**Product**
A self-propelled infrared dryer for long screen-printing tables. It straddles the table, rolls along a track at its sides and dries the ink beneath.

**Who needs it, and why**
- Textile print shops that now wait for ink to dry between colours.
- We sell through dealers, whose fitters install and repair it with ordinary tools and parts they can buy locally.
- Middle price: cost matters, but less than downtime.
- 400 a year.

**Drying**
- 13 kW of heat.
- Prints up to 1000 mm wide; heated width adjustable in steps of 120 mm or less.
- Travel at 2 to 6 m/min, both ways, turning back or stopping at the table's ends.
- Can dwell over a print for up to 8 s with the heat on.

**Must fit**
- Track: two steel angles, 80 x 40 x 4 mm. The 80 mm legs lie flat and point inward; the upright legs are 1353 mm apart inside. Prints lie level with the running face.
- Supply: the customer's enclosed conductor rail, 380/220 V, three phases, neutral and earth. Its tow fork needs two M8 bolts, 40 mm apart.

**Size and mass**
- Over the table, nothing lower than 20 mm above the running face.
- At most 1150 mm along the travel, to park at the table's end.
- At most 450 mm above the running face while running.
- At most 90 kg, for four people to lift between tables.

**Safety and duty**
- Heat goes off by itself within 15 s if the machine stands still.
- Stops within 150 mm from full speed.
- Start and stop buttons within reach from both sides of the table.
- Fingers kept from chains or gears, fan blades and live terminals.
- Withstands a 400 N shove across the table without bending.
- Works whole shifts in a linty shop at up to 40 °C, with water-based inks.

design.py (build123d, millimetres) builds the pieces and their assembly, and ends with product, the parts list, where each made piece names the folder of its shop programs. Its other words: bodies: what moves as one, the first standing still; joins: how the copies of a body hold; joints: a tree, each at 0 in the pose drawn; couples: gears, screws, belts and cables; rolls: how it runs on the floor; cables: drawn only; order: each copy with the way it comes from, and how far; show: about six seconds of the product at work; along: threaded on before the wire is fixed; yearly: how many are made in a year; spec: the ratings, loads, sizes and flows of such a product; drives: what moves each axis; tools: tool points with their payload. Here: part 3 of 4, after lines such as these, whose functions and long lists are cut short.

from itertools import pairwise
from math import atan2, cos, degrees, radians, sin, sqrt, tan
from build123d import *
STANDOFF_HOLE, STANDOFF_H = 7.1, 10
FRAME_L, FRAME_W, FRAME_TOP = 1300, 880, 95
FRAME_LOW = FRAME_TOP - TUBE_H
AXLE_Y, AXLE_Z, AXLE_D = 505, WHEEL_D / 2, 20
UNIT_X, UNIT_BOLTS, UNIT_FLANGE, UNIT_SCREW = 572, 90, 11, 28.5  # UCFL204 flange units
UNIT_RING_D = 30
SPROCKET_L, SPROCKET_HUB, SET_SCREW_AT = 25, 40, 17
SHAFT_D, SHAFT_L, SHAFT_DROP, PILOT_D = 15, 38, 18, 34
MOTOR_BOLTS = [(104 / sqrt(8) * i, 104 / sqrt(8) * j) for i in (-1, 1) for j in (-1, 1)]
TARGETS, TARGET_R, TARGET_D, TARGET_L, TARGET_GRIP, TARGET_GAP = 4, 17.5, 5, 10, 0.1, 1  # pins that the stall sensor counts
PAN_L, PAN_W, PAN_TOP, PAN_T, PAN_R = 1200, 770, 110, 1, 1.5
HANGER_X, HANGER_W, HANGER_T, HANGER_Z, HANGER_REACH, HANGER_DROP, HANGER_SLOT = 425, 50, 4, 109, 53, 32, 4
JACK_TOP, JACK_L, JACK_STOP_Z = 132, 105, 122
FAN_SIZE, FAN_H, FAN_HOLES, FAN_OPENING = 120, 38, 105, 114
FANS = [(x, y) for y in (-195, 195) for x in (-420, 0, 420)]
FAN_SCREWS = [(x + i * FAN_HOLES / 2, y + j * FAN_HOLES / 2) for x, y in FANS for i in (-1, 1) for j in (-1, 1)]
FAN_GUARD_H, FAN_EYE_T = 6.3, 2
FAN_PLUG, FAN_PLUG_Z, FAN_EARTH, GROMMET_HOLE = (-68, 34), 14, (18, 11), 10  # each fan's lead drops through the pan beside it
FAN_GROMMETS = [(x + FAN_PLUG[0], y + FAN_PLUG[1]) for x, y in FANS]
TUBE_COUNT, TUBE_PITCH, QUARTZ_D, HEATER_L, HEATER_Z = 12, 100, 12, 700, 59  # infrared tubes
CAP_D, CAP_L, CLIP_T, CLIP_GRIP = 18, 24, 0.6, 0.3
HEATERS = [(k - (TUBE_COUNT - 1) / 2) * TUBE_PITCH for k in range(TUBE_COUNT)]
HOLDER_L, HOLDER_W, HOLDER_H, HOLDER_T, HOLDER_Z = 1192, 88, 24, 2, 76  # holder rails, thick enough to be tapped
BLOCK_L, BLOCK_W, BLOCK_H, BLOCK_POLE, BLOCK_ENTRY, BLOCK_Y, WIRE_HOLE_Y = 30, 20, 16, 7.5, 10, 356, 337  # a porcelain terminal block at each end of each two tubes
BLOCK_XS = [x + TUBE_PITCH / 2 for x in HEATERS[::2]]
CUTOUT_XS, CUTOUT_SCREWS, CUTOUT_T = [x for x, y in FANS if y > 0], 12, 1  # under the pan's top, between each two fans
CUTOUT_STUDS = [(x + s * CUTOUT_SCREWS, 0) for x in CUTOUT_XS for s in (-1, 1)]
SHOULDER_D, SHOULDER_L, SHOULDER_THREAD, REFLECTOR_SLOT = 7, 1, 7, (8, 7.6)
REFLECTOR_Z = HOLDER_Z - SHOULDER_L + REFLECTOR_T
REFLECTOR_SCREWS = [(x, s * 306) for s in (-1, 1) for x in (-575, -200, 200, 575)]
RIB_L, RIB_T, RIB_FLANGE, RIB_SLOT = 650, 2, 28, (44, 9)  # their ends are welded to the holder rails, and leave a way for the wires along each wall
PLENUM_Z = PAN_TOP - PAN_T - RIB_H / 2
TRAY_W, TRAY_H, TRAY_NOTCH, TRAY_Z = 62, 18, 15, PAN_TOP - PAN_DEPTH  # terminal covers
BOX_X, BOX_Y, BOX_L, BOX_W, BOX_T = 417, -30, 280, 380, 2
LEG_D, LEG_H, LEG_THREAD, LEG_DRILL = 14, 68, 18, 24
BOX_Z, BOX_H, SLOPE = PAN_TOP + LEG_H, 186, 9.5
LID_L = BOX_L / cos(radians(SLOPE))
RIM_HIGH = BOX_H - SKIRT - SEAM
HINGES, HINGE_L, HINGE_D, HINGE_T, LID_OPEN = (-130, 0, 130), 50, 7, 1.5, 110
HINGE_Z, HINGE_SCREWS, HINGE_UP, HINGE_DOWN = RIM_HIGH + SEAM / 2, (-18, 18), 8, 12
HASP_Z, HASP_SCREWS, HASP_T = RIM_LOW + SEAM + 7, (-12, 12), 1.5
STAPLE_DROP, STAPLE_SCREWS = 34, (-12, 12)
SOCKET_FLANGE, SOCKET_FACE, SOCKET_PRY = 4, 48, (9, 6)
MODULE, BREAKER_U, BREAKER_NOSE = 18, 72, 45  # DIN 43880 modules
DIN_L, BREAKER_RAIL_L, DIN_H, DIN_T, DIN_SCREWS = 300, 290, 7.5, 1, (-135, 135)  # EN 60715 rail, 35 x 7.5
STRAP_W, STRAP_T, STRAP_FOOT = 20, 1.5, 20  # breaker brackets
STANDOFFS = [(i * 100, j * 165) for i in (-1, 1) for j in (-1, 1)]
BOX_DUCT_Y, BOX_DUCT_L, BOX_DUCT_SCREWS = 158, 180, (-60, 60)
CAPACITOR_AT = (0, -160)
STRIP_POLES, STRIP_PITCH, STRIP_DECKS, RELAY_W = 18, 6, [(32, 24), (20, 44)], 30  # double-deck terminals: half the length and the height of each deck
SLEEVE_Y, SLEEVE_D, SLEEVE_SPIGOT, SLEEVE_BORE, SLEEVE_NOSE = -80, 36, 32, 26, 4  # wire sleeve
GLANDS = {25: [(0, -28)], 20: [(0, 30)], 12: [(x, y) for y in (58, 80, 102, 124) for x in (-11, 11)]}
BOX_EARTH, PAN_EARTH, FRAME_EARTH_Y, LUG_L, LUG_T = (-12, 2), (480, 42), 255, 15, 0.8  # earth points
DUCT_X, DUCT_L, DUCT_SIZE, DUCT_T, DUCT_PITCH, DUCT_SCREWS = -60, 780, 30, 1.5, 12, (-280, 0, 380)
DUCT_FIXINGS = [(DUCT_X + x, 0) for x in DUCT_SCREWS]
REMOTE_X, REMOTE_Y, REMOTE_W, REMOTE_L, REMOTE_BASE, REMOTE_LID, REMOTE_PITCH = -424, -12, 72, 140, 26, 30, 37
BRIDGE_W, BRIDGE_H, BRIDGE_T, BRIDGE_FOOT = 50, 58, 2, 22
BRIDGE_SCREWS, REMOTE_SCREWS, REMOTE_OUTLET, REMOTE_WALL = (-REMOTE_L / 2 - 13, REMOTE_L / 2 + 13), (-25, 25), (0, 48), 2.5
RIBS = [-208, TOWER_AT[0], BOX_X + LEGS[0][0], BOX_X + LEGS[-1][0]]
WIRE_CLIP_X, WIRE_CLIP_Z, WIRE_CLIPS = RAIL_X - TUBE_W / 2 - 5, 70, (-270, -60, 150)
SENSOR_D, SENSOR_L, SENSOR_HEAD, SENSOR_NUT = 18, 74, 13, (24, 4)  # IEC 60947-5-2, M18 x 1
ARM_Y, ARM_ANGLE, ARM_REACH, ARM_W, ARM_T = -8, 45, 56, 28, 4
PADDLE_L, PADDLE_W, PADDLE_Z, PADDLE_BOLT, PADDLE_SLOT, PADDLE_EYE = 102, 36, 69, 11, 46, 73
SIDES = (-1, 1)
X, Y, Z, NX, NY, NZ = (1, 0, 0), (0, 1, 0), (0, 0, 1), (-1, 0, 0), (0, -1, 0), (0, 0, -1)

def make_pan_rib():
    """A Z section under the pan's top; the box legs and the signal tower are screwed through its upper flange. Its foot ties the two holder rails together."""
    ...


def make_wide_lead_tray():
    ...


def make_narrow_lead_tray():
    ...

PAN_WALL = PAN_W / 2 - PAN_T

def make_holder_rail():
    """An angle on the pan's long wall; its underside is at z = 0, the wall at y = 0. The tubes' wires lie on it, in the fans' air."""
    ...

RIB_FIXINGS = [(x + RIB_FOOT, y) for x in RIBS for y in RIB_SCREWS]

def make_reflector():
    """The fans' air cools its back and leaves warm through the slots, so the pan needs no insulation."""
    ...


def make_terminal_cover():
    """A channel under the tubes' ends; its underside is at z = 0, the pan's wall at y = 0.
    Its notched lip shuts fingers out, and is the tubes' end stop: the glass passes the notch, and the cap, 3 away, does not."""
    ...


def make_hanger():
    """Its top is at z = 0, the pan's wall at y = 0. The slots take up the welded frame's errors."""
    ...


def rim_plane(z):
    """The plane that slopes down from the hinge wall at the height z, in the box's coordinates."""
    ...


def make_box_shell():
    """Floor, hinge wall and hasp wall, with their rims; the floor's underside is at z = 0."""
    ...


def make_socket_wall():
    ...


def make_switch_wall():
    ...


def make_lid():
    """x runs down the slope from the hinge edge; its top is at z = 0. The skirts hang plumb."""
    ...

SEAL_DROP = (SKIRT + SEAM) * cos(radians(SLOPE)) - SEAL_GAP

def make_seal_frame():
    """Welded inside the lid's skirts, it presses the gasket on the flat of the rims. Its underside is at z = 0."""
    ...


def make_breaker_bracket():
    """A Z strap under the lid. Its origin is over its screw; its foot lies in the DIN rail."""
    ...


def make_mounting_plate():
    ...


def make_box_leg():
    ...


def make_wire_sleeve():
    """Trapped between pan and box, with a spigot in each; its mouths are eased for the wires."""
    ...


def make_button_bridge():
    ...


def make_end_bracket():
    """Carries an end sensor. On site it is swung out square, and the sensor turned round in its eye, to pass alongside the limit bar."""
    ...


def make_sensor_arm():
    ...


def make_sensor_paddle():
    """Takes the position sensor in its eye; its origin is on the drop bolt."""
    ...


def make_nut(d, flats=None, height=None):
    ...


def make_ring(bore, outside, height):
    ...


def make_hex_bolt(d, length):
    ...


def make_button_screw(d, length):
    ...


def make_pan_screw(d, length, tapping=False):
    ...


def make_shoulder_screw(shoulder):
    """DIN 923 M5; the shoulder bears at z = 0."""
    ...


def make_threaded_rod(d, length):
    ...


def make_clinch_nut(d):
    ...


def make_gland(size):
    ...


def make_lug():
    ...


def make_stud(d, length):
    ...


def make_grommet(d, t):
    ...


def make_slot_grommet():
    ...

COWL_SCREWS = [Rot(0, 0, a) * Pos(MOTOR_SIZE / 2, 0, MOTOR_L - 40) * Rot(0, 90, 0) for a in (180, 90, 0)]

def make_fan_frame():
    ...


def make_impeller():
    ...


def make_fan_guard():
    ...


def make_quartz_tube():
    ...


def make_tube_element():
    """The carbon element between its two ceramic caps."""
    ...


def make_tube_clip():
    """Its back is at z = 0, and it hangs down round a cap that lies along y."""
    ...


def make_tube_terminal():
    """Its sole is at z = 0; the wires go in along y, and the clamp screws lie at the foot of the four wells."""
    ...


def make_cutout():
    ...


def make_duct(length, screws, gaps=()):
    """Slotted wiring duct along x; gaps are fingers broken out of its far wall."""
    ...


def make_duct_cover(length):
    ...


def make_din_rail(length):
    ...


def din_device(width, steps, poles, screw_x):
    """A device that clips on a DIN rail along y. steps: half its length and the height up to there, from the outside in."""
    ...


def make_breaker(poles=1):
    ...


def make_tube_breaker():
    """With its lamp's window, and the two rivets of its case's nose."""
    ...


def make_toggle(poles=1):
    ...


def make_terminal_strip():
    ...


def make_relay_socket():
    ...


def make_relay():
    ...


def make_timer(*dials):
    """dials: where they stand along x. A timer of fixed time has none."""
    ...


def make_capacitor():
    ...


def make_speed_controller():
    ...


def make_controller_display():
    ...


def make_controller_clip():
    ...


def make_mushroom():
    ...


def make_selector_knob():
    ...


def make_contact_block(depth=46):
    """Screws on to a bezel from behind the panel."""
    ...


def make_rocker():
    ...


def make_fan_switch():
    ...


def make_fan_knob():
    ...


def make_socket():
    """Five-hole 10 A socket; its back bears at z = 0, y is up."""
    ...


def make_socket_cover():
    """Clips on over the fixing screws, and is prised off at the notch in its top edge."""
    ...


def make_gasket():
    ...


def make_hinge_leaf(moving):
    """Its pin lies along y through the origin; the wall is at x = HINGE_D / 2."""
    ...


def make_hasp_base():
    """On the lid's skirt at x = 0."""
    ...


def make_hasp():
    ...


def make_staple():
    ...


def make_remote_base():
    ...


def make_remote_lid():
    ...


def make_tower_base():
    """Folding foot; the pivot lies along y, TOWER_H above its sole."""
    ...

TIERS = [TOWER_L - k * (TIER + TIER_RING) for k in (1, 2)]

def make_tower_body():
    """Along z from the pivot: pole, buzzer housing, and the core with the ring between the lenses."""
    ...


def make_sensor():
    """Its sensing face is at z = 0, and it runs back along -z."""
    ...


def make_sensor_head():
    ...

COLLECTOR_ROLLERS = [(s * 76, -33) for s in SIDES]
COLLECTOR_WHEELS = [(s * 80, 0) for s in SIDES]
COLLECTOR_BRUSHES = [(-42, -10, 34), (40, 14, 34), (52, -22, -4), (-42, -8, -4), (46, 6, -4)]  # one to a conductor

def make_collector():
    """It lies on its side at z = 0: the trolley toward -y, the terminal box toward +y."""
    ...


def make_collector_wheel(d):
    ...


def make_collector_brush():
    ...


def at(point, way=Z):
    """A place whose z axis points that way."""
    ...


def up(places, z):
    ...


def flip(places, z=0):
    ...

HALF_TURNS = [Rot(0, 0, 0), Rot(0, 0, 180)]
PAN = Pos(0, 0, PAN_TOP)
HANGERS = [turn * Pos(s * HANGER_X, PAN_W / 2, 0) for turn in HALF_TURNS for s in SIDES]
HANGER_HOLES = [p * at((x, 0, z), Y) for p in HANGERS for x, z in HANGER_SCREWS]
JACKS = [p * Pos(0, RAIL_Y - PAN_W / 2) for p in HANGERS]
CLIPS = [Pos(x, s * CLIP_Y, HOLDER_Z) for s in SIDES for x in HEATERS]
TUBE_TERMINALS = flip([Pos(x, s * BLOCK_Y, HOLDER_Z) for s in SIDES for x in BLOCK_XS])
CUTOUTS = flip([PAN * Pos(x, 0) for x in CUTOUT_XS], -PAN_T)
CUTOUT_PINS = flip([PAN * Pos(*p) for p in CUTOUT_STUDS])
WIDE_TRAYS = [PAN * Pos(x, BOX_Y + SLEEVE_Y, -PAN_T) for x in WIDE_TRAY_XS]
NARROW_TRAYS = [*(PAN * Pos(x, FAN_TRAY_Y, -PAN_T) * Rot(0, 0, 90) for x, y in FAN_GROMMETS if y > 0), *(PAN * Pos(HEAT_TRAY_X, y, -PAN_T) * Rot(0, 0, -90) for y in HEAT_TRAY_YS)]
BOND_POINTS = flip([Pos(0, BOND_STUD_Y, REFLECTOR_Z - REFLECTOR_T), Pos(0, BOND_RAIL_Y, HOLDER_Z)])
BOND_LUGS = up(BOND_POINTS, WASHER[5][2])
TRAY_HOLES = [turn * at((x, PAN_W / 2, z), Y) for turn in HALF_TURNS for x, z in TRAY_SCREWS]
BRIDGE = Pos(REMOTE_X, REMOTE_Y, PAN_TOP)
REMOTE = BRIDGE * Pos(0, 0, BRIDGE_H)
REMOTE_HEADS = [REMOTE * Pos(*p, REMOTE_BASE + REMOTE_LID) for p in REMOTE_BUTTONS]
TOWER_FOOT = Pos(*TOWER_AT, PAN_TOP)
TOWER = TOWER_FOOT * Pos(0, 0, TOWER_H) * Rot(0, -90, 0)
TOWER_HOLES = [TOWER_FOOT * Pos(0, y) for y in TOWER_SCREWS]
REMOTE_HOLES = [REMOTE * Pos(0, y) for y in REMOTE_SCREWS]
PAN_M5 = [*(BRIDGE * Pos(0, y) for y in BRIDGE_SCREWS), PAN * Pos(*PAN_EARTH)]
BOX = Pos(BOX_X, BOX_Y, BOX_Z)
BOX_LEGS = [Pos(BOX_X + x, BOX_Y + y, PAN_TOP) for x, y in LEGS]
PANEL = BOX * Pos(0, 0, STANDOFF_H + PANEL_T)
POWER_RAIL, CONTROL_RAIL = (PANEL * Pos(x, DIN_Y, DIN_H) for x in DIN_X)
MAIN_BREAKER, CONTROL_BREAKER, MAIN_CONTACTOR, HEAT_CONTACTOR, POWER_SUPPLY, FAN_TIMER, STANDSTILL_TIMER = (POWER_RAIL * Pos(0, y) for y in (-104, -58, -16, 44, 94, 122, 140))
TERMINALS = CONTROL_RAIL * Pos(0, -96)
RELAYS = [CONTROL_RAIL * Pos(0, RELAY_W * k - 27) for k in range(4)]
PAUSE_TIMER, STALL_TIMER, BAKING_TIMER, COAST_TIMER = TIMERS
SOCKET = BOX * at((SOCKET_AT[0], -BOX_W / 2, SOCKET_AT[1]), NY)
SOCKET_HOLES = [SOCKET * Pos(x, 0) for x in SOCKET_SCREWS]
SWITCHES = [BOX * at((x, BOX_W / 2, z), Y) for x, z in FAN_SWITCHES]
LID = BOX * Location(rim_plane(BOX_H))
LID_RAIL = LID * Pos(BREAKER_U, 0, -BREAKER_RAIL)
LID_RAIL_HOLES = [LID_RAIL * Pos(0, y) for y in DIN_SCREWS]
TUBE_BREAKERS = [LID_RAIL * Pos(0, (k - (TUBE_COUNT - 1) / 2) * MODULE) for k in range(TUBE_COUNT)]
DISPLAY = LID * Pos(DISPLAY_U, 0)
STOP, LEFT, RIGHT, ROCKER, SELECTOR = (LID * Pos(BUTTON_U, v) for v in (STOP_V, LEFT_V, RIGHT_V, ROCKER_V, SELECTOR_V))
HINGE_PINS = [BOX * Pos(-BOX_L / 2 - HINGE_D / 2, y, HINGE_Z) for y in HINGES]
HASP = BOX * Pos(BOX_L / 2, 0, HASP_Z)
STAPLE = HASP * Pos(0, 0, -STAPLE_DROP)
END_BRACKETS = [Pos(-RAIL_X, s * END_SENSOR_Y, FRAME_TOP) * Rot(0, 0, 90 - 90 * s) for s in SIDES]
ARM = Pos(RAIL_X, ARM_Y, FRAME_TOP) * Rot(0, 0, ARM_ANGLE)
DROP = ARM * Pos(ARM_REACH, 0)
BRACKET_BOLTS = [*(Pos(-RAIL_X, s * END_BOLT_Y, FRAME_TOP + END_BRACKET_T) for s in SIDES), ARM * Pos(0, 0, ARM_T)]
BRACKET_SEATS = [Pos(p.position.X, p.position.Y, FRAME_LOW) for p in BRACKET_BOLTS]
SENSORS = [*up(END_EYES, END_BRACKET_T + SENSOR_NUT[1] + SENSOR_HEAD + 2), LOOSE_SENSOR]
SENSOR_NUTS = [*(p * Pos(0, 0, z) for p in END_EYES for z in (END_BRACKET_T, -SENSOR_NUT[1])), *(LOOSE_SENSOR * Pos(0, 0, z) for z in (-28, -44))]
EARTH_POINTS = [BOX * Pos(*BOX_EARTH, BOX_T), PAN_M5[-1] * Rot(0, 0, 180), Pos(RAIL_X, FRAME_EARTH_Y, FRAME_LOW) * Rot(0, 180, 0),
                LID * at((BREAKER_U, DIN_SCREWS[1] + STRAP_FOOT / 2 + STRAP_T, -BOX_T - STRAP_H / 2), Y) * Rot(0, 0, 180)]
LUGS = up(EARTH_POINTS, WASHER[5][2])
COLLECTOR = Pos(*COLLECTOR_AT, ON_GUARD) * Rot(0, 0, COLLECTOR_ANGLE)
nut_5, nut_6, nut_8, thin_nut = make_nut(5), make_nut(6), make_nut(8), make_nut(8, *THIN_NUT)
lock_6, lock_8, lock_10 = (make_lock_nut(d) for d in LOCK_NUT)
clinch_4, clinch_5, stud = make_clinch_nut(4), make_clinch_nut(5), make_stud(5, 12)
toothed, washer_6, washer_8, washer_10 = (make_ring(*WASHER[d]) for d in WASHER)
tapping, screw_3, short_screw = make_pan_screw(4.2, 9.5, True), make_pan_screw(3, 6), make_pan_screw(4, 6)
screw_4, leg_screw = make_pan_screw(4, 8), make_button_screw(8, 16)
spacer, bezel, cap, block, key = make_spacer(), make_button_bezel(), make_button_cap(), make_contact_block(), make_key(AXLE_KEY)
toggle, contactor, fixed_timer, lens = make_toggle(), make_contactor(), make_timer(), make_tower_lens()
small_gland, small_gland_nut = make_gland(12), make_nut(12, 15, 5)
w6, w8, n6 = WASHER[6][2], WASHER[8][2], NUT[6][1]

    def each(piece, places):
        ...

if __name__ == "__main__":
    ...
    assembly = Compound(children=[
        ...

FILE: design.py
        *each(make_pan_rib(), [PAN * Pos(x, 0, -PAN_T) for x in RIBS]),  # Pan rib
        *each(make_holder_rail(), [turn * Pos(0, PAN_WALL, HOLDER_Z) for turn in HALF_TURNS]),  # Holder rail
        *each(make_wide_lead_tray(), WIDE_TRAYS),  # Wide lead tray
        *each(make_narrow_lead_tray(), NARROW_TRAYS),  # Narrow lead tray
        *each(clinch_4, flip([PAN * Pos(*p) for p in FAN_SCREWS], -PAN_T)),  # Fan nut
        *each(clinch_5, flip(PAN_M5, -PAN_T)),  # Pan nut
        *each(clinch_5, flip(TOWER_HOLES, -PAN_T - RIB_T)),  # Rib nut
        *each(make_clinch_nut(6), flip(HANGER_HOLES, -PAN_T - HOLDER_T)),  # Hanger clinch nut
        *each(clinch_4, flip([PAN * Pos(*p) for p in DUCT_FIXINGS], -PAN_T)),  # Duct nut
        *each(make_grommet(GROMMET_HOLE, HOLDER_T), [Pos(x, s * WIRE_HOLE_Y, HOLDER_Z) for s in SIDES for x in BLOCK_XS]),  # Grommet
        *each(make_grommet(GROMMET_HOLE, PAN_T), [PAN * Pos(*p, -PAN_T) for p in FAN_GROMMETS]),  # Fan grommet
        *each(make_slot_grommet(), [at((x - RIB_FLANGE / 2, BOX_Y + SLEEVE_Y, PLENUM_Z), X) for x in RIBS[:-1]]),  # Rib grommet
        Pos(0, 0, REFLECTOR_Z) * make_reflector(),  # Reflector-1
        *each(make_shoulder_screw(SHOULDER_L), flip([Pos(*p, HOLDER_Z) for p in REFLECTOR_SCREWS])),  # Reflector screw
        *each(make_shoulder_screw(SHOULDER_L + HOLDER_T), flip([Pos(*p, HOLDER_Z + HOLDER_T) for p in RIB_FIXINGS])),  # Rib screw
        *each(make_stud(5, 10), BOND_POINTS),  # Bond stud
        *each(toothed, BOND_POINTS),  # Bond washer
        *each(make_lug(), BOND_LUGS),  # Bond lug
        *each(nut_5, up(BOND_LUGS, LUG_T)),  # Bond nut
        *each(make_tube_clip(), CLIPS),  # Tube clip
        *each(short_screw, flip(CLIPS, -CLIP_T)),  # Clip screw
        *each(make_tube_terminal(), TUBE_TERMINALS),  # Tube terminal
        *each(make_pan_screw(4, 20), up(TUBE_TERMINALS, BLOCK_H)),  # Tube terminal screw
        *each(make_quartz_tube(), [at((x, CAP_L - HEATER_L / 2, HEATER_Z), Y) for x in HEATERS]),  # Quartz tube
        *each(make_tube_element(), [at((x, CAP_L - HEATER_L / 2, HEATER_Z), Y) for x in HEATERS]),  # Heater element
        *each(make_cutout(), CUTOUTS),  # Thermal cut-out
        *each(make_stud(3, 8), CUTOUT_PINS),  # Cut-out stud
        *each(make_nut(3), up(CUTOUT_PINS, PAN_T + CUTOUT_T)),  # Cut-out nut
        *each(make_terminal_cover(), [turn * Pos(0, PAN_WALL, TRAY_Z) for turn in HALF_TURNS]),  # Terminal cover
        *each(clinch_4, flip(TRAY_HOLES, -2 * PAN_T)),  # Cover nut
        *each(short_screw, TRAY_HOLES),  # Cover screw
        *each(make_hanger(), up(HANGERS, HANGER_Z)),  # Hanger
        *each(make_button_screw(6, 12), up(HANGER_HOLES, HANGER_T)),  # Hanger screw
        *each(make_threaded_rod(8, JACK_L), up(JACKS, JACK_TOP)),  # Jack bolt
        *each(washer_8, [p for z in (FRAME_LOW - w8, HANGER_Z) for p in up(JACKS, z)]),  # Jack washer
        *each(lock_8, flip(JACKS, FRAME_LOW - w8)),  # Jack foot nut
        *each(thin_nut, flip(JACKS, HANGER_Z - HANGER_T)),  # Jack nut
        *each(nut_8, up(JACKS, HANGER_Z + w8)),  # Jack top nut
        *each(lock_8, up(JACKS, JACK_STOP_Z)),  # Jack stop nut
        *each(make_fan_frame(), [PAN * Pos(*p) for p in FANS]),  # Fan
        *each(make_impeller(), [PAN * Pos(*p) for p in FANS]),  # Impeller
        *each(make_fan_guard(), [PAN * Pos(*p, FAN_H) for p in FANS]),  # Fan guard
        *each(make_hex_bolt(4, 45), [PAN * Pos(*p, FAN_H + FAN_EYE_T) for p in FAN_SCREWS]),  # Fan screw
        PAN * Pos(DUCT_X, 0) * make_duct(DUCT_L, DUCT_SCREWS, [(-372, -352), (-312, -264)]),  # Duct-1
        PAN * Pos(DUCT_X, 0) * make_duct_cover(DUCT_L),  # Duct cover-1
        *each(short_screw, [PAN * Pos(*p, DUCT_T) for p in DUCT_FIXINGS]),  # Duct screw
        BRIDGE * make_button_bridge(),  # Button bridge-1
        *each(make_pan_screw(5, 6), [*up(PAN_M5[:2], BRIDGE_T), *up(LUGS[1:2], LUG_T)]),  # Deck screw
        *each(make_pan_screw(5, 10), up(TOWER_HOLES, 4)),  # Tower screw
        *each(toothed, EARTH_POINTS),  # Toothed washer
        *each(make_lug(), LUGS),  # Earth lug
        *each(stud, [*up(EARTH_POINTS[:1], -BOX_T), *up(EARTH_POINTS[3:], -STRAP_T)]),  # Earth stud
        EARTH_POINTS[2] * make_stud(5, 10),  # Frame earth stud-1
        *each(nut_5, up([LUGS[0], *LUGS[2:]], LUG_T)),  # Earth nut
        REMOTE * make_remote_base(),  # Remote base-1
        REMOTE * Pos(0, 0, REMOTE_BASE) * make_remote_lid(),  # Remote lid-1
        REMOTE * at((*REMOTE_OUTLET, 0), NZ) * small_gland,  # Remote gland-1
        REMOTE * Pos(*REMOTE_OUTLET, REMOTE_WALL) * small_gland_nut,  # Remote gland nut-1
        *each(clinch_4, flip(REMOTE_HOLES, -BRIDGE_T)),  # Bridge nut
        *each(screw_4, up(REMOTE_HOLES, REMOTE_WALL)),  # Remote screw
        *each(bezel, REMOTE_HEADS[::2]),  # Remote run bezel
        *each(cap, REMOTE_HEADS[::2]),  # Remote run button
        REMOTE_HEADS[1] * bezel,  # Remote stop bezel-1
        REMOTE_HEADS[1] * cap,  # Remote stop button-1
        *each(make_contact_block(40), up(REMOTE_HEADS, -REMOTE_WALL)),  # Remote switch block
        TOWER_FOOT * make_tower_base(),  # Tower foot-1
        TOWER * make_tower_body(),  # Signal tower-1
        TOWER * Pos(0, 0, TIERS[0]) * lens,  # Red lens-1
        TOWER * Pos(0, 0, TIERS[1]) * lens,  # Green lens-1
        *each(make_box_leg(), BOX_LEGS),  # Box leg
        *each(leg_screw, [*flip(BOX_LEGS, -PAN_T - RIB_T), *up(BOX_LEGS, LEG_H + BOX_T + w8)]),  # Leg screw
        *each(washer_8, up(BOX_LEGS, LEG_H + BOX_T)),  # Leg washer
        Pos(BOX_X, BOX_Y + SLEEVE_Y, PAN_TOP) * make_wire_sleeve(),  # Wire sleeve-1
        BOX * make_box_shell(),  # Box shell-1
        BOX * Pos(0, -BOX_W / 2) * make_socket_wall(),  # Socket wall-1
        BOX * Pos(0, BOX_W / 2) * make_switch_wall(),  # Switch wall-1

        BOX * Location(rim_plane(RIM_HIGH)) * make_gasket(),  # Lid gasket-1
        *each(make_ring(4, STANDOFF_HOLE, STANDOFF_H), [BOX * Pos(*p) for p in STANDOFFS]),  # Standoff
        BOX * Pos(0, 0, STANDOFF_H) * make_mounting_plate(),  # Mounting plate-1
        *each(screw_4, [PANEL * Pos(*p) for p in STANDOFFS]),  # Plate screw
        BOX * Pos(*GLANDS[25][0], BOX_T) * make_gland(25),  # Supply gland-1
        BOX * Pos(*GLANDS[25][0], -5) * make_nut(25, 30, 5),  # Supply gland nut-1
        BOX * Pos(*GLANDS[20][0], BOX_T) * make_gland(20),  # Motor gland-1
        BOX * Pos(*GLANDS[20][0], -5) * make_nut(20, 24, 5),  # Motor gland nut-1
        *each(small_gland, [BOX * Pos(*p, BOX_T) for p in GLANDS[12]]),  # Small gland
        *each(small_gland_nut, [BOX * Pos(*p, -5) for p in GLANDS[12]]),  # Small gland nut
        *each(make_din_rail(DIN_L), [POWER_RAIL, CONTROL_RAIL]),  # DIN rail
        LID_RAIL * make_din_rail(BREAKER_RAIL_L),  # Lid DIN rail-1
        *each(tapping, [p * Pos(0, y, DIN_T - DIN_H) for p in (POWER_RAIL, CONTROL_RAIL) for y in DIN_SCREWS]),  # Rail screw
        *each(clinch_4, up(LID_RAIL_HOLES, DIN_T - DIN_H + STRAP_T)),  # Breaker rail nut
        *each(screw_4, flip(LID_RAIL_HOLES, -DIN_H)),  # Breaker rail screw
        MAIN_BREAKER * make_breaker(4),  # Main breaker-1
        MAIN_BREAKER * make_toggle(4),  # Main toggle-1
        CONTROL_BREAKER * make_breaker(),  # Control breaker-1
        CONTROL_BREAKER * toggle,  # Control toggle-1
        *each(contactor, [MAIN_CONTACTOR, HEAT_CONTACTOR]),  # Contactor
        POWER_SUPPLY * din_device(35, [(41, 36), (BREAKER_NOSE / 2, 54)], 2, 32),  # Power supply-1
        TERMINALS * make_terminal_strip(),  # Terminal strip-1
        *each(make_relay_socket(), RELAYS),  # Relay socket
        *each(make_relay(), RELAYS),  # Relay
        *each(make_timer(0), [PAUSE_TIMER, BAKING_TIMER]),  # Timer
        STALL_TIMER * fixed_timer,  # Stall timer-1
        COAST_TIMER * fixed_timer,  # Coast timer-1
        STANDSTILL_TIMER * fixed_timer,  # Standstill timer-1
        FAN_TIMER * make_timer(-9, 9),  # Fan timer-1
        PANEL * Pos(*CAPACITOR_AT) * make_capacitor(),  # Motor capacitor-1
        PANEL * Pos(0, BOX_DUCT_Y) * make_duct(BOX_DUCT_L, BOX_DUCT_SCREWS),  # Box duct-1
        PANEL * Pos(0, BOX_DUCT_Y) * make_duct_cover(BOX_DUCT_L),  # Box duct cover-1
        *each(tapping, [*(PANEL * Pos(x, BOX_DUCT_Y, DUCT_T) for x in BOX_DUCT_SCREWS), PANEL * Pos(*CAPACITOR_AT, 2)]),  # Panel screw
        SOCKET * make_socket(),  # Socket-1
        SOCKET * make_socket_cover(),  # Socket cover-1
        *each(clinch_4, flip(SOCKET_HOLES, -BOX_T)),  # Socket nut
        *each(make_pan_screw(4, 10), up(SOCKET_HOLES, SOCKET_FLANGE)),  # Socket screw
        *each(make_fan_switch(), up(SWITCHES, -BOX_T)),  # Fan switch
        *each(make_nut(10, 14, 3), SWITCHES),  # Fan switch nut
        *each(make_fan_knob(), up(SWITCHES, 8 - BOX_T)),  # Fan knob
        LID * make_lid(),  # Lid-1
        LID * Pos(LID_L / 2 + (SEAL_DROP - BOX_T / 2) * tan(radians(SLOPE)), 0, -SEAL_DROP) * make_seal_frame(),  # Seal frame-1
        *each(make_breaker_bracket(), [LID * Pos(BREAKER_U, 0, -BOX_T) * turn * Pos(0, DIN_SCREWS[1]) for turn in HALF_TURNS]),  # Breaker bracket
        *each(make_tube_breaker(), TUBE_BREAKERS),  # Tube breaker
        *each(toggle, TUBE_BREAKERS),  # Tube toggle
        DISPLAY * make_speed_controller(),  # Speed controller-1
        DISPLAY * make_controller_display(),  # Speed display-1
        DISPLAY * Pos(0, 0, -BOX_T) * make_controller_clip(),  # Controller clip-1
        STOP * bezel,  # Stop bezel-1
        STOP * make_mushroom(),  # Emergency stop-1
        *each(bezel, [LEFT, RIGHT]),  # Run bezel
        *each(cap, [LEFT, RIGHT]),  # Run button
        SELECTOR * bezel,  # Selector bezel-1
        SELECTOR * make_selector_knob(),  # Heat selector-1
        STOP * Pos(0, 0, -BOX_T) * block,  # Stop switch block-1
        *each(block, up([LEFT, RIGHT, SELECTOR], -BOX_T)),  # Switch block
        ROCKER * make_rocker(),  # End stop switch-1
        *each(make_hinge_leaf(False), HINGE_PINS),  # Box hinge leaf
        *each(make_hinge_leaf(True), HINGE_PINS),  # Lid hinge leaf
        *each(short_screw, [p * at((HINGE_D / 2 - HINGE_T, y, z), NX) for z in (-HINGE_DOWN, HINGE_UP) for p in HINGE_PINS for y in HINGE_SCREWS]),  # Hinge screw
        HASP * make_hasp_base(),  # Hasp base-1
        HASP * make_hasp(),  # Hasp-1
        STAPLE * make_staple(),  # Staple-1
        *each(screw_3, [*(HASP * at((HASP_T, y, 0), X) for y in HASP_SCREWS), *(STAPLE * at((HASP_T, 0, z), X) for z in STAPLE_SCREWS)]),  # Hasp screw
        *each(make_end_bracket(), END_BRACKETS),  # End bracket
        ARM * make_sensor_arm(),  # Sensor arm-1
        DROP * Pos(0, 0, PADDLE_Z - FRAME_TOP) * make_sensor_paddle(),  # Sensor paddle-1
        *each(washer_6, BRACKET_BOLTS),  # Bracket washer
        *each(make_hex_bolt(6, 55), flip(BRACKET_SEATS)),  # Bracket bolt
        *each(lock_6, up(BRACKET_BOLTS, w6)),  # Bracket nut
        DROP * Pos(0, 0, ARM_T) * make_hex_bolt(6, 40),  # Drop bolt-1
        *each(nut_6, [DROP * Pos(0, 0, z) for z in (-n6, PADDLE_Z + ARM_T - FRAME_TOP)]),  # Drop nut
        *each(lock_6, flip([DROP], PADDLE_Z - FRAME_TOP)),  # Paddle nut
        *each(make_sensor(), SENSORS),  # Proximity sensor
        *each(make_sensor_head(), SENSORS),  # Sensor head
        *each(make_nut(SENSOR_D, *SENSOR_NUT), SENSOR_NUTS),  # Sensor nut
        COLLECTOR * make_collector(),  # Collector-1
        *each(make_collector_wheel(20), [COLLECTOR * Pos(x, y + 5, 17) for x, y in COLLECTOR_ROLLERS]),  # Collector roller
        *each(make_collector_wheel(26), [COLLECTOR * Pos(*p, 17) for p in COLLECTOR_WHEELS]),  # Collector wheel
        *each(make_collector_brush(), [COLLECTOR * Pos(*p) for p in COLLECTOR_BRUSHES]),  # Collector brush
    ])

# ---- The product

YELLOW, GREY, ZINC, STEEL = "#ffb414 paint", "#d5d9de paint", "zinc steel", "stainless steel"
S235, DC01, SS304, C45, FREE_CUTTING = "mild steel S235", "steel DC01", "stainless steel 304", "steel C45", "free-cutting steel 11SMnPb30"
BLACK, WHITE, BLUE, DEVICE = "black plastic", "#eef0f6 plastic", "#0a3fd8 plastic", "#e2e5e8 plastic"
RED, GREEN, DUCT_BLUE = "#dc2335 plastic", "#169160 plastic", "#6c9bd8 plastic"


def made(material, finish, *names):
    return {n: {"folder": n.lower().replace(" ", "_"), "material": material, "finish": finish} for n in names}


def standard(name, *names, **more):
    return {n: {"bought": name, **more} for n in names}


def bought(name, *parts, **more):
    """parts: piece, finish, material, grams and, if it has any, its threads."""
    return {p[0]: {"bought": name, "finish": p[1], "material": p[2], "grams": p[3], **({"threads": p[4]} if len(p) > 4 else {}), **more} for p in parts}


def thread(male, d, pitch, start, end):
    return {"male": male, "d": d, "pitch": pitch, "from": list(start), "to": list(end)}


def along_z(male, d, pitch, z0, z1, points=((0, 0),)):
    return [thread(male, d, pitch, (*p, z0), (*p, z1)) for p in points]


def copies(name, last, first=1, step=1):
    return [f"{name}-{k}" for k in range(first, last + 1, step)]


def pairs(a, b, how):
    return [[p, q, how] for p, q in zip(a, b)]


def onto(a, b, how):
    return [[p, b, how] for p in a]


def point(place, x=0, y=0, z=0):
    return tuple(round(v, 2) for v in (place * Pos(x, y, z)).position)


def way(place, x=0, y=0, z=1):
    return tuple(round(v, 4) for v in (place * Pos(x, y, z)).position - place.position)


def put(names, come_from=Z, travel=60, **more):
    return {"put": [names] if isinstance(names, str) else names, "from": come_from, "travel": travel, **more}


def group(name, first, *steps):
    return {"group": name, "steps": [{"put": [first] if isinstance(first, str) else first}, *steps]}


def hinge(name, at_point, axis, on="frame", **more):
    return {"name": name, "type": "hinge", "on": on, "moves": name, "at": at_point, "axis": axis, **more}


GEARMOTOR = "gear motor 5IK90RGU-CF, continuous duty, 220 V 90 W, 1:75, with tachogenerator and thermal protector"
GEAR_RATIO, MOTOR_RPM, GEARHEAD_NM, FAN_RPM = 75, 1350, 20, 2600
BEZEL = ("chrome", "zinc", 22, along_z(True, 22, 1.5, -1, -16))
BLOCK = (BLACK, "PA6", 35, along_z(False, 22, 1.5, 0, -15))
TIMER = (DEVICE, "PC V0", 65)

PIECES = {
    **made(S235, YELLOW, "Long rail", "Left rail", "Right rail", "Long rail bush", "Side rail bush", "Axle cover", "Bearing plate", "Idler plate", "Motor bracket"),
    **made(S235, YELLOW, "Sprocket guard", "Slot plate", "Wheel guard", "Idler guard"),
    **made(DC01, YELLOW, "Chain guard"),
    **made(C45, "steel", "Axle"),
    **made("cast iron", "#2a2a30 paint", "Wheel hub"),
    **made("TPU", "#c8222c plastic", "Tyre"),
    **made(FREE_CUTTING, ZINC, "Wheel washer", "Guide roller", "Idler pin", "Guide pin", "Box leg"),
    **{n: made(FREE_CUTTING, ZINC, "Spacer")["Spacer"] for n in ("Idler spacer", "Guide spacer")},
    **made("acetal (POM)", WHITE, "Idler"),
    **made(S235, ZINC, "Guide bracket", "Guide bracket left", "End bracket", "Sensor arm", "Sensor paddle"),
    **made(SS304, STEEL, "Pan", "Pan rib", "Holder rail", "Reflector", "Terminal cover"),
    **made(S235, "#26282e paint", "Hanger"),
    **made(DC01, GREY, "Box shell", "Socket wall", "Switch wall", "Lid", "Seal frame", "Breaker bracket", "Button bridge"),
    **made("galvanised steel DX51D", ZINC, "Mounting plate"),
    **made("aluminium 6061-T6", "aluminium", "Wire sleeve"),
    **made(S235, YELLOW, "Blind bush"),
    **made(SS304, STEEL, "Wide lead tray", "Narrow lead tray"),
    **standard("ISO7045 M4x8", "Cowl screw", "Remote screw", "Plate screw", "Breaker rail screw"),
    **standard("ISO7045 M3x6", "Hasp screw"),
    **standard("ISO7045 M3x8", "Stall sensor screw"),
    **standard("ISO7045 M4x6", "Guard screw", "Clip screw", "Cover screw", "Duct screw", "Hinge screw"),
    **standard("ISO7045 M4x10", "Socket screw"),
    **standard("ISO7045 M4x20", "Tube terminal screw"),
    **standard("ISO4017 M4x45", "Fan screw"),  # a spanner reaches those under the control box
    **standard("ISO7045 M5x6", "Deck screw"),
    **standard("ISO7045 M5x8", "Sprocket guard screw"),
    **standard("ISO7045 M5x10", "Tower screw"),
    **standard("ISO4026 M6x10", "Sprocket screw", "Hub screw"),
    **standard("ISO4026 M6x6", "Ring screw"),
    **standard("ISO4762 M6x16", "Motor screw"),
    **standard("ISO10642 M6x20", "Wheel screw"),
    **standard("ISO7380 M6x12", "Hanger screw"),
    **standard("ISO7380 M8x16", "Leg screw"),
    **standard("ISO7380 M8x80", "Guide bolt", finish=ZINC),
    **standard("ISO4017 M8x20", "Guide screw"),
    **standard("ISO4017 M6x40", "Drop bolt"),
    **standard("ISO4017 M6x55", "Bracket bolt"),
    **standard(f"ROD M8x{JACK_L}", "Jack bolt"),
    **standard("ISO4017 M10x35", "Flange bolt"),
    **standard("STUD M5x12", "Earth stud"),
    **standard("STUD M3x8", "Cut-out stud"),
    **standard("ISO4032 M3", "Cut-out nut"),
    **standard("ISO4032 M5", "Earth nut"),
    **standard("ISO4032 M5", "Bond nut", finish=STEEL, material=SS304),
    **standard("ISO4032 M6", "Drop nut"),
    **standard("ISO4032 M8", "Jack top nut"),
    **standard("ISO7040 M6", "Bracket nut", "Paddle nut"),
    **standard("ISO7040 M8", "Idler nut", "Guide nut", "Guide bolt nut", "Jack foot nut", "Jack stop nut"),
    **standard("ISO7040 M10", "Flange nut"),
    **standard("ISO4035 M8", "Jack nut"),
    **standard("ISO7089 M6", "Motor washer", "Bracket washer"),
    **standard("ISO7089 M8", "Idler washer", "Guide washer", "Guide bolt washer", "Jack washer", "Leg washer"),
    **standard("ISO7089 M10", "Flange washer"),
    # Clinch nuts and studs in the stainless pan are of the hardened kind
    **standard("CLINCH M4", "Fan nut", "Duct nut", "Cover nut", "Bridge nut", "Socket nut", "Breaker rail nut"),
    **standard("CLINCH M5", "Pan nut", "Rib nut", "Sprocket guard nut"),
    **standard("CLINCH M6", "Hanger clinch nut"),
    **standard("STANDOFF M4x10", "Standoff"),
    **standard("TAPPING 4.2x9.5", "Rail screw", "Panel screw"),
    **standard("BEARING 608", "Idler inner ring", "Idler outer ring", "Guide inner ring", "Guide outer ring"),
    **standard("SWITCH rocker", "End stop switch"),
    **bought("grooved pin ISO 8740 5x10", ("Target pin", "steel", FREE_CUTTING, 1.5)),
    **bought("circlip DIN 472 22x1", ("Guide circlip", "blackened steel", "spring steel", 1.1), flexible=True),
    **bought("weld stud ISO 13918 PT M5x10", ("Frame earth stud", "copper", S235, 1.5, along_z(True, 5, 0.8, 0, 10))),
    **bought("parallel key DIN 6885 A 6x6x22", ("Axle key", "steel", C45, 6)),
    **bought("parallel key DIN 6885 A 5x5x22", ("Motor key", "steel", C45, 4)),
    **bought(f"shoulder screw DIN 923 M5x{SHOULDER_L}", ("Reflector screw", ZINC, FREE_CUTTING, 3, along_z(True, 5, 0.8, 0, -SHOULDER_THREAD))),
    **bought(f"shoulder screw DIN 923 M5x{SHOULDER_L + HOLDER_T}", ("Rib screw", ZINC, FREE_CUTTING, 3.5, along_z(True, 5, 0.8, 0, -SHOULDER_THREAD))),
    **bought("sprocket 06B-1, 18 teeth, finished bore 20 H7 with keyway", ("Axle sprocket", "blackened steel", C45, 220, [thread(False, 6, 1, (0, SPROCKET_HUB / 2, SET_SCREW_AT), (0, AXLE_D / 2, SET_SCREW_AT))])),
    **bought("sprocket 06B-1, 18 teeth, finished bore 15 H7 with keyway", ("Motor sprocket", "blackened steel", C45, 250, [thread(False, 6, 1, (0, SPROCKET_HUB / 2, SET_SCREW_AT), (0, SHAFT_D / 2, SET_SCREW_AT))])),
    **bought("roller chain 06B-1, 32 links", ("Chain", "blackened steel", C45, 125)),
    **bought("flange ball bearing unit UCFL204", ("Flange housing", "#2f5f4f paint", "cast iron", 370),
             ("Flange ring", "steel", "bearing steel 100Cr6", 90, [thread(False, 6, 1, (UNIT_RING_D / 2, 0, UNIT_SCREW), (AXLE_D / 2, 0, UNIT_SCREW))])),
    **bought(GEARMOTOR, ("Gearmotor", "#1e1f24 paint", "aluminium A380", 4550, [*along_z(False, 6, 1, 0, 16, MOTOR_BOLTS), *(thread(False, 4, 0.7, point(p), point(p, z=-11)) for p in COWL_SCREWS)]),
             ("Gearmotor shaft", "steel", C45, 90)),
    **bought("axial fan 120 x 38 with shaded-pole motor, 220 V 20 W, impedance protected, metal frame with earth screw, angled plug and three-core glass-braided lead", ("Fan", "#1c1d22 paint", "aluminium A380", 400), ("Impeller", BLACK, "PBT-GF30 V0", 150)),
    **bought("wire finger guard for a 120 fan", ("Fan guard", "chrome", S235, 35)),
    **bought("infrared heating tube 220 V 1080 W, quartz, 700 long, with ceramic caps and leads", ("Quartz tube", "clear", "glass", 60), ("Heater element", "#e9e2d4 ceramic", "ceramic", 70)),
    **bought("spring clip for an 18 tube cap", ("Tube clip", STEEL, "stainless spring steel 301", 3), flexible=True),
    **bought("porcelain terminal block, 2 poles, 400 V 16 A, 350 C", ("Tube terminal", "#efeadd ceramic", "ceramic", 22)),
    **bought("bimetal thermal cut-out KSD301, 250 V 10 A, 75 C", ("Thermal cut-out", "#d9d2c4 ceramic", "ceramic", 7)),
    **bought("toothed lock washer DIN 6798 A M5", ("Toothed washer", ZINC, "spring steel", 0.3)),
    **bought("ring terminal M5 for 4 mm2", ("Earth lug", "tin", "copper", 1.5)),
    **bought("capacitor-discharge weld stud ISO 13918 PT M5x10, A2", ("Bond stud", STEEL, SS304, 1.5, along_z(True, 5, 0.8, 0, 10))),
    **bought("toothed lock washer DIN 6798 A M5, A2", ("Bond washer", STEEL, "stainless spring steel 301", 0.3)),
    **bought("high-temperature ring terminal M5 for 4 mm2, nickel-plated steel, 480 C", ("Bond lug", "nickel", DC01, 1.5)),
    **bought("silicone grommet for a 10 hole in 2 sheet", ("Grommet", "#b5482f rubber", "silicone", 0.6)),
    **bought("silicone grommet for a 10 hole in 1 sheet", ("Fan grommet", "black rubber", "silicone", 0.5)),
    **bought("oval silicone grommet for a 44 x 9 slot", ("Rib grommet", "#b5482f rubber", "silicone", 1.5)),
    **bought("self-adhesive cable clip for 3 mm", ("Wire clip", BLACK, "PA6", 0.5)),
    **bought("slotted wiring duct 30 x 30", ("Duct", DUCT_BLUE, "PVC", 140), ("Box duct", "#9aa0a6 plastic", "PVC", 32)),
    **bought("snap-on cover for a 30 duct", ("Duct cover", DUCT_BLUE, "PVC", 58), ("Box duct cover", "#9aa0a6 plastic", "PVC", 13)),
    **bought("push button box BX3-22", ("Remote base", BLACK, "ABS V0", 60), ("Remote lid", WHITE, "ABS V0", 60)),
    **bought("22 mm push button head, green, lit", ("Remote run bezel", *BEZEL), ("Remote run button", GREEN, "PC", 3), ("Run bezel", *BEZEL), ("Run button", GREEN, "PC", 3)),
    **bought("22 mm push button head, red", ("Remote stop bezel", *BEZEL), ("Remote stop button", RED, "PC", 3)),
    **bought("22 mm emergency stop head, latching", ("Stop bezel", *BEZEL), ("Emergency stop", RED, "PC", 14)),
    **bought("22 mm selector head, two positions", ("Selector bezel", *BEZEL), ("Heat selector", BLACK, "PA6", 7)),
    **bought("switch contact block 2 NO 1 NC, 380 V 10 A", ("Switch block", *BLOCK), ("Remote switch block", *BLOCK)),
    **bought("switch contact block 2 NC, 380 V 10 A", ("Stop switch block", *BLOCK)),
    **bought("LED signal tower 24 V 3 W with buzzer and folding friction foot", ("Tower foot", DEVICE, "ABS", 40), ("Signal tower", WHITE, "ABS", 200), ("Red lens", RED, "PC", 23), ("Green lens", GREEN, "PC", 23)),
    **bought("self-adhesive soft polyurethane foam strip 6 x 6", ("Lid gasket", "#55585e foam", "foam", 4)),
    **bought("cable gland M25", ("Supply gland", BLACK, "PA6", 18, along_z(True, 25, 1.5, 0, -8))),
    **bought("cable gland M20", ("Motor gland", BLACK, "PA6", 11, along_z(True, 20, 1.5, 0, -8))),
    **bought("cable gland M12, short", *((n, BLACK, "PA6", 4, along_z(True, 12, 1.5, 0, -8)) for n in ("Small gland", "Remote gland"))),
    **bought("lock nut M25 x 1.5", ("Supply gland nut", BLACK, "PA6", 3, along_z(False, 25, 1.5, 0, 5))),
    **bought("lock nut M20 x 1.5", ("Motor gland nut", BLACK, "PA6", 2, along_z(False, 20, 1.5, 0, 5))),
    **bought("lock nut M12 x 1.5", *((n, BLACK, "PA6", 1, along_z(False, 12, 1.5, 0, 5)) for n in ("Small gland nut", "Remote gland nut"))),
    **bought(f"DIN rail 35 x 7.5, {DIN_L} long", ("DIN rail", ZINC, DC01, 103)),
    **bought(f"DIN rail 35 x 7.5, {BREAKER_RAIL_L} long", ("Lid DIN rail", ZINC, DC01, 100)),
    **bought("earth leakage circuit breaker, 4 poles, 400 V 32 A 30 mA, clip-on", ("Main breaker", DEVICE, "PA6 V0", 440), ("Main toggle", BLUE, "PA6", 6)),
    **bought("circuit breaker C6, 1 pole, 230 V 6 A, clip-on", ("Control breaker", DEVICE, "PA6 V0", 100), ("Control toggle", BLUE, "PA6", 1)),
    **bought("circuit breaker C10 with lamp, 1 pole, 230 V 10 A, clip-on", ("Tube breaker", DEVICE, "PA6 V0", 100), ("Tube toggle", "#27468f plastic", "PA6", 1)),
    **bought("contactor CJX2-3210, 380 V 32 A, one auxiliary NO contact, coil 220 V, clip-on", ("Contactor", "#34363b plastic", "PA6 V0", 530)),
    **bought("power supply 220 V to 24 V 30 W, clip-on", ("Power supply", "#5c6168 plastic", "PC V0", 120)),
    **bought("terminal strip, 18 double-deck blocks, 36 poles, 400 V 32 A, with plug-in bridges, clip-on", ("Terminal strip", "#8d9298 plastic", "PA6 V0", 320)),
    **bought("plug-in relay MY4, coil 24 V, four contacts 250 V 5 A, in its clip-on socket", ("Relay socket", BLACK, "PBT-GF30 V0", 50), ("Relay", "#e3c98a plastic", "PC", 35)),
    **bought("time relay 24 V, one range only, 0 to 10 s, two contacts 250 V 8 A, clip-on", ("Timer", *TIMER)),
    **bought("pulse watchdog relay 24 V, fixed 3 s, contact 250 V 8 A, clip-on", ("Stall timer", *TIMER)),
    **bought("pulse watchdog relay 24 V, fixed 13 s, contact 250 V 8 A, clip-on", ("Standstill timer", *TIMER)),
    **bought("on-delay relay 24 V, fixed 2.5 s, two contacts 250 V 8 A, clip-on", ("Coast timer", *TIMER)),
    **bought("off-delay relay 24 V, ranges to 10 min, contact 250 V 8 A, clip-on", ("Fan timer", *TIMER)),
    **bought("motor run capacitor CBB61, 5 uF 450 V", ("Motor capacitor", BLACK, "PBT-GF30 V0", 50)),
    **bought("digital motor speed controller 48 x 48, 220 V 120 W", ("Speed controller", "#23262d plastic", "PC-ABS V0", 140), ("Speed display", "#a9a7b5 plastic", "PC", 1)),
    **bought("panel clip for a 48 x 48 instrument", ("Controller clip", WHITE, "acetal (POM)", 8)),
    **bought("five-hole socket outlet, 86 plate, 250 V 10 A", ("Socket", "#e9eaf6 plastic", "PC V0", 78), ("Socket cover", "#e9eaf6 plastic", "PC V0", 17)),
    **bought("rotary fan speed switch 220 V 1 A, no off position, knurled shaft", ("Fan switch", BLACK, "PA6 V0", 40, along_z(True, 10, 0.75, 0, 7))),
    **bought("panel nut M10 x 0.75", ("Fan switch nut", ZINC, FREE_CUTTING, 2, along_z(False, 10, 0.75, 0, 3))),
    **bought("push-on knob for a knurled 6 shaft", ("Fan knob", BLACK, "ABS", 4)),
    **bought("torque hinge 50, 2 N m, stop at 110 degrees", ("Box hinge leaf", STEEL, SS304, 22), ("Lid hinge leaf", STEEL, SS304, 12)),
    **bought("case hasp 30 x 55", ("Hasp base", "chrome", SS304, 5), ("Hasp", "chrome", SS304, 16)),
    **bought("staple with padlock eye", ("Staple", "chrome", SS304, 12)),
    **bought("inductive proximity sensor LJ18A3-8, M18, 24 V, normally closed", ("Proximity sensor", "chrome", "brass C360", 60, along_z(True, SENSOR_D, 1, -SENSOR_HEAD, 10 - SENSOR_L)), ("Sensor head", "#f59a45 plastic", "ABS", 4)),
    **bought("sensor nut M18 x 1", ("Sensor nut", "chrome", "brass C360", 8, along_z(False, SENSOR_D, 1, 0, SENSOR_NUT[1]))),
    **bought("flat inductive proximity sensor 32 x 12 x 7, range 4, 24 V", ("Stall sensor", BLACK, "PBT-GF30", 15)),
    **bought("current collector trolley for an enclosed conductor rail, 5 poles, 380 V 40 A", ("Collector", BLUE, "PA6", 480), ("Collector roller", WHITE, "PA6", 3), ("Collector wheel", WHITE, "PA6", 6),
             ("Collector brush", "copper", "copper", 8)),
}

ON_LID = ["Lid-1", "Seal frame-1", *copies("Breaker bracket", 2), "Lid DIN rail-1", *copies("Breaker rail nut", 2), *copies("Breaker rail screw", 2), *copies("Tube breaker", TUBE_COUNT), *copies("Tube toggle", TUBE_COUNT), "Speed controller-1", "Speed display-1",
          "Controller clip-1", "Stop bezel-1", "Emergency stop-1", *copies("Run bezel", 2), *copies("Run button", 2), "Selector bezel-1", "Heat selector-1", "Stop switch block-1", *copies("Switch block", 3), "End stop switch-1",
          *copies("Lid hinge leaf", 3), *copies("Hinge screw", 12, 7), "Hasp base-1", *copies("Hasp screw", 2), "Earth stud-2", "Toothed washer-4", "Earth lug-4", "Earth nut-3"]
BODIES = {
    "frame": ["Long rail-1"],
    "drive axle": ["Axle-1", *copies("Axle key", 3), "Axle sprocket-1", "Sprocket screw-1", *(c for n in ("Flange ring", "Ring screw", "Wheel hub", "Tyre", "Hub screw", "Wheel washer", "Wheel screw") for c in copies(n, 2))],
    "motor shaft": ["Gearmotor shaft-1", "Motor key-1", "Motor sprocket-1", "Sprocket screw-2"],
    "left idler": ["Idler-1", *copies("Idler outer ring", 2)],
    "right idler": ["Idler-2", *copies("Idler outer ring", 4, 3), *copies("Target pin", TARGETS)],
    **{f"guide {k}": [f"Guide roller-{k}", f"Guide outer ring-{k}", f"Guide circlip-{k}"] for k in range(1, 5)},
    **{f"fan {k}": [f"Impeller-{k}"] for k in range(1, len(FANS) + 1)},
    "lid": ON_LID,
    "hasp": ["Hasp-1"],
    "tower": ["Signal tower-1", "Red lens-1", "Green lens-1"],
    "sensor arm": ["Sensor arm-1"],
    "paddle": ["Sensor paddle-1", "Drop bolt-1", *copies("Drop nut", 2), "Paddle nut-1"],
}

LEAD_TRAYS = [*copies("Wide lead tray", len(WIDE_TRAYS)), *copies("Narrow lead tray", len(NARROW_TRAYS))]
JOINS = [
    # MIG welds of the frame
    *(j for r in ("Left rail-1", "Right rail-1") for j in onto(copies("Long rail", 2), r, "weld")),
    *onto([*copies("Long rail bush", 4), *copies("Blind bush", 2)], "Long rail-1", "weld"),
    *onto([*copies("Long rail bush", 8, 5), *copies("Blind bush", 4, 3), "Axle cover-1", *copies("Bearing plate", 2)], "Long rail-2", "weld"),
    *pairs(copies("Side rail bush", 3), ["Left rail-1", "Left rail-1", "Right rail-1"], "weld"),
    *onto([*copies("Bearing plate", 2), "Motor bracket-1", *copies("Slot plate", 2)], "Axle cover-1", "weld"),
    *pairs(copies("Wheel guard", 4), ["Bearing plate-1", "Bearing plate-1", "Bearing plate-2", "Bearing plate-2"], "weld"),
    *pairs(copies("Idler guard", 4), ["Left rail-1", "Left rail-1", "Right rail-1", "Right rail-1"], "weld"),
    *pairs(copies("Idler plate", 2), ["Left rail-1", "Right rail-1"], "weld"),
    ["Frame earth stud-1", "Right rail-1", "weld"],  # by a stud gun
    *pairs(copies("Bond stud", 2), ["Reflector-1", "Holder rail-1"], "weld"),  # likewise
    # Spot welds in pan and lid; TIG seams at the box's corners and round the seal frame
    *onto([*copies("Pan rib", len(RIBS)), *copies("Holder rail", 2), *LEAD_TRAYS], "Pan-1", "weld"),
    *onto([*copies("Breaker bracket", 2), "Seal frame-1"], "Lid-1", "weld"),
    *onto(["Socket wall-1", "Switch wall-1"], "Box shell-1", "weld"),
    # A TIG fillet across each rib's foot, at the rail's inner edge and from the open side, keeps the pan's walls from turning on the jack studs
    *(j for rail in copies("Holder rail", 2) for j in onto(copies("Pan rib", len(RIBS)), rail, "weld")),
    *pairs(copies("Tyre", 2), copies("Wheel hub", 2), "overmould"),
    *pairs(copies("Idler outer ring", 4), ["Idler-1", "Idler-1", "Idler-2", "Idler-2"], "press"),
    *onto(copies("Target pin", TARGETS), "Idler-2", "press"),
    *pairs(copies("Guide outer ring", 4), copies("Guide roller", 4), "press"),
    *onto([*copies("Fan nut", len(FAN_SCREWS)), *copies("Pan nut", len(PAN_M5)), *copies("Duct nut", len(DUCT_SCREWS)), *copies("Cut-out stud", len(CUTOUT_STUDS))], "Pan-1", "press"),
    *onto(copies("Cover nut", 3), "Terminal cover-1", "press"),
    *onto(copies("Cover nut", 6, 4), "Terminal cover-2", "press"),
    *pairs(copies("Breaker rail nut", 2), ["Breaker bracket-2", "Breaker bracket-1"], "press"),
    *onto(copies("Hanger clinch nut", 4), "Holder rail-1", "press"),
    *onto(copies("Hanger clinch nut", 8, 5), "Holder rail-2", "press"),
    *onto([*copies("Standoff", 4), "Earth stud-1"], "Box shell-1", "press"),
    ["Earth stud-2", "Breaker bracket-1", "press"],
    *(j for nut, sheet in (("Rib nut", "Pan rib-2"), ("Bridge nut", "Button bridge-1"), ("Socket nut", "Socket wall-1"), ("Sprocket guard nut", "Sprocket guard-1")) for j in onto(copies(nut, 2), sheet, "press")),
    *pairs(copies("Fan knob", 3), copies("Fan switch", 3), "press"),
    *pairs(copies("Tube clip", 2 * TUBE_COUNT), 2 * copies("Heater element", TUBE_COUNT), "clamp"),
    *onto(["Main breaker-1", "Control breaker-1", *copies("Contactor", 2), "Power supply-1", "Fan timer-1", "Standstill timer-1"], "DIN rail-1", "clamp"),
    *onto(["Terminal strip-1", *copies("Relay socket", 4), *copies("Timer", 2), "Stall timer-1", "Coast timer-1"], "DIN rail-2", "clamp"),
    *onto(copies("Tube breaker", TUBE_COUNT), "Lid DIN rail-1", "clamp"),
    ["Controller clip-1", "Speed controller-1", "clamp"],
    ["End stop switch-1", "Lid-1", "snap"],
    ["Socket cover-1", "Socket-1", "snap"],
    ["Duct cover-1", "Duct-1", "snap"],
    ["Box duct cover-1", "Box duct-1", "snap"],
    ["Lid gasket-1", "Box shell-1", "glue"],  # a strip against lint; the box is not sealed, as the breakers stand through its lid
    *onto(copies("Wire clip", len(WIRE_CLIPS)), "Right rail-1", "glue"),
    # Set screws, and the screws of wheels, guides, motor, fans and hangers, go in with threadlocker, which has no join of its own
    # Until the machine is installed, the collector and the position sensor lie on the fan guards
    ["Collector-1", "Fan guard-2", "rests"],
    *onto(copies("Sensor nut", 6, 5), "Fan guard-3", "rests"),
]

# Rails
#   380 V, three phases, neutral and earth, 20 A a phase: collector with five brushes, 5 x 4 mm2 cable, main breaker (32 A, 30 mA), main contactor; 4 mm2 wires.
#     On site the conductor rail's tow fork is bolted to the axle cover. It draws the collector by its slot, and the cable is tied along it.
#   220 V for the heat, 12 x 4.9 A: heater contactor, a 10 A breaker for each tube, terminal strip, 1 mm2 glass-braided wires, porcelain blocks, the tubes' own leads.
#     Each two tubes, on different phases, have a neutral wire of their own (4.9 A); if it opens, they share 380 V and none is overloaded.
#   220 V for the controls, 6 A: control breaker. It feeds socket, 24 V supply and fan timer, the coils through the emergency stop and, through the main contactor, the speed controller.
#   24 V, 1.25 A (0.7 A drawn): power supply. It feeds relays, timers, sensors, buttons and the signal tower.
#   Earth: box, lid, frame, pan, gearmotor, socket and each fan have a clamp of their own on the terminal strip. A braid bonds the reflector to the pan.
# Loads and inputs
#   Stop chain, 24 V, all normally closed and in series: the emergency stop's first pole, the three thermal cut-outs, the red button, relay 3.
#     It is the only feed of the four green buttons and of relays 1, 2 and 4, so any stop wins over a green button that is held or stuck.
#   Relay 4, ready: a green button's first contact pulls it in, and it holds itself, both from the stop chain. It feeds relays 1 and 2, the pause and baking timers and the tower's green lamp.
#     Any stop drops it, also in the pause or while baking. That resets both timers, and nothing moves or heats until a green button is pressed again.
#   Main contactor's coil: the emergency stop's second pole, then relay 4.
#   Heater contactor's coil: the same two, then relay 1 or 2, then the heat selector. No heat is on at rest or in the pause.
#   Relays 1 and 2, direction: each coil lies behind relay 4, its own end sensor and the other relay's closed contact. It holds itself, and is pulled in only through
#     the coast timer's contact, by a green button's second contact or by the pause timer. The end sensors are normally closed, so a broken lead stops the machine.
#   Coast timer, fixed 2.5 s: it runs once relays 1 and 2 are both out, whatever dropped them, and is fed ahead of the stop chain. The motor stands before it is started either way.
#   Pause timer (Timer-1), 0 to 10 s: it starts when the coast timer has run out with an end sensor on its bar, and then pulls in the other direction.
#     With the end stop switch (a mode rocker) on, it drops relay 4 instead.
#   Baking timer (Timer-2), 0 to 10 s, with no longer range: the position sensor starts it. It holds off the motor and the stall timer, and the heat stays on.
#   Stall timer, fixed 3 s: it runs while relay 1 or 2 is in or the heater contactor's auxiliary contact is closed, and the stall sensor restarts it every 39 mm (1.2 s at 2 m/min).
#     So it also finds a heater contactor that sticks, and stops the machine at the track's buffers, should it miss a limit bar.
#   Standstill timer, fixed 13 s (10 of baking, and under 2 to the first pulse): it runs while that auxiliary contact is closed. Only the stall sensor restarts it, and nothing holds it off.
#   Relay 3, fault: the stall timer or the standstill timer pulls it in. It opens the stop chain, which drops both contactors, and sounds the tower.
#     It holds itself from behind the red button, which resets it; a green button cannot.
#   Fan timer, 5 min: it feeds the fan switches while relay 4 is in, and for that long after.
#   Gearmotor, 0.9 A, 2.2 A at the start: speed controller, baking timer, relays 1 and 2, capacitor, conduit, with its earth and tachogenerator.
#     It has no brake, and coasts about 100 mm in 1.7 s from full speed; the limit bars are 300 long, and begin 500 before the buffers.
#   Fans, 0.12 A each: one fan switch and one 75 C cut-out for each two. They keep the pan's top cool.
# The lid has no switch: nothing moves behind it, the terminals are finger-safe, and the hasp takes a padlock.
# A sheathed signal cable ends at one terminal, and its cores and the ties of the bundles are not drawn
SHEATH, LIVE, NEUTRAL, EARTH, SIGNAL = "black rubber", "red plastic", "blue plastic", "#9bbf1e plastic", "#c9cdd6 plastic"
BRAID, BLUE_BRAID, BLACK_BRAID = "#ece6d6 fibreglass", "#3f63b5 fibreglass", "#26262a fibreglass"  # every wire in the pan: nickel-plated copper in mica and glass braid, 450 C


def cable(d, finish, *corners, lid=0):
    """Straight runs between the corners, with bends of a little over three diameters. The first "lid" corners ride on the lid."""
    spots = [Vector(c) for c in corners]
    ways = [(b - a).normalized() for a, b in pairwise(spots)]
    through = [(0, spots[0], ways[0])]
    for k, (a, b) in enumerate(pairwise(ways), 1):
        reach = 3.3 * d * tan(radians(a.get_angle(b)) / 2)
        through += [(k, spots[k] - a * reach, a), (k, spots[k] + b * reach, b)] if reach > 0.5 else [(k, spots[k], a)]
    through.append((len(ways), spots[-1], ways[-1]))
    return {"d": d, "finish": finish, "through": [["lid" if k < lid else "frame", [round(v, 2) for v in p], [round(v, 4) for v in w]] for k, p, w in through]}


def lead_out(terminal, d, high=None):
    """From a terminal (place, x, y, z) straight out of its face, and then up to a height."""
    place, x, y, z = terminal
    out = point(place, x + (3.3 * d + 0.6) * (1 if x > 0 else -1), y, z)
    return [point(place, x, y, z), out, *([(*out[:2], high)] if high else [])]


def link(d, finish, a, b, high=None):
    return cable(d, finish, *lead_out(a, d, high), *lead_out(b, d, high)[::-1])


def lay(k, pitch=2.6):
    """Where wire k lies in a bundle of twelve, whichever way the bundle runs."""
    return Vector(k % 4 - 1.5, k // 4 - 1, (k % 4 + k // 4) % 4 - 1.5) * pitch


def pole(k, side=-1):
    """A clamp of the terminal strip; the upper deck is counted first."""
    half, high = STRIP_DECKS[k < STRIP_POLES]
    return TERMINALS, half * side, STRIP_PITCH * (k % STRIP_POLES - (STRIP_POLES - 1) / 2), high - 10


def tube_feed(k):
    return TUBE_BREAKERS[k], -40, 0, 18 - 5 * (k % 3)

def tube_wire(k):
    """Out of a tube breaker. The twelve lie two deep, to pass between the breakers and the speed controller."""
    z = 6 + 2.6 * (k // 2)
    return [point(TUBE_BREAKERS[k], 40, 0, z), point(TUBE_BREAKERS[k], 48.5 + 2.6 * (k % 2), 0, z)]


def breaker_pole(k, side, z=22):
    """The supply comes in at +x; all that is protected leaves at -x."""
    return MAIN_BREAKER, 40 * side, MODULE * (k - 1.5), z


def contactor_pole(place, k, side, z=24):
    return place, 41 * side, 14 * (k - 1.5), z


def coil(place, k, z=52):
    return place, 41, 19 + 6 * k, z


def relay_pin(k, side, y=0, z=10):
    return RELAYS[k], 36 * side, y, z


def through_gland(size, k, low, high):
    x, y, _ = point(BOX, *GLANDS[size][k])
    return [(x, y, low), (x, y, high)]


def to_device(d, finish, run, gland, terminal):
    """From outside, up through a small gland, to a terminal."""
    high = point(*terminal)[2] + 6.6 * d + 1
    return cable(d, finish, *run, *through_gland(12, gland, run[-1][2], high), *lead_out(terminal, d, high)[::-1])


def over_hinge(side, k):
    """Along the lid to the hinge wall, and down it in a slack loop."""
    o = lay(k)
    return [Vector(point(LID, 122, side * LID_WIRES_Y, -34)) + o, Vector(point(LID, 42, side * LID_WIRES_Y, -34)) + o,
            Vector(point(BOX, -60, side * 158, 105)) + o, Vector(point(BOX, -112, side * 150, 66)) + o]
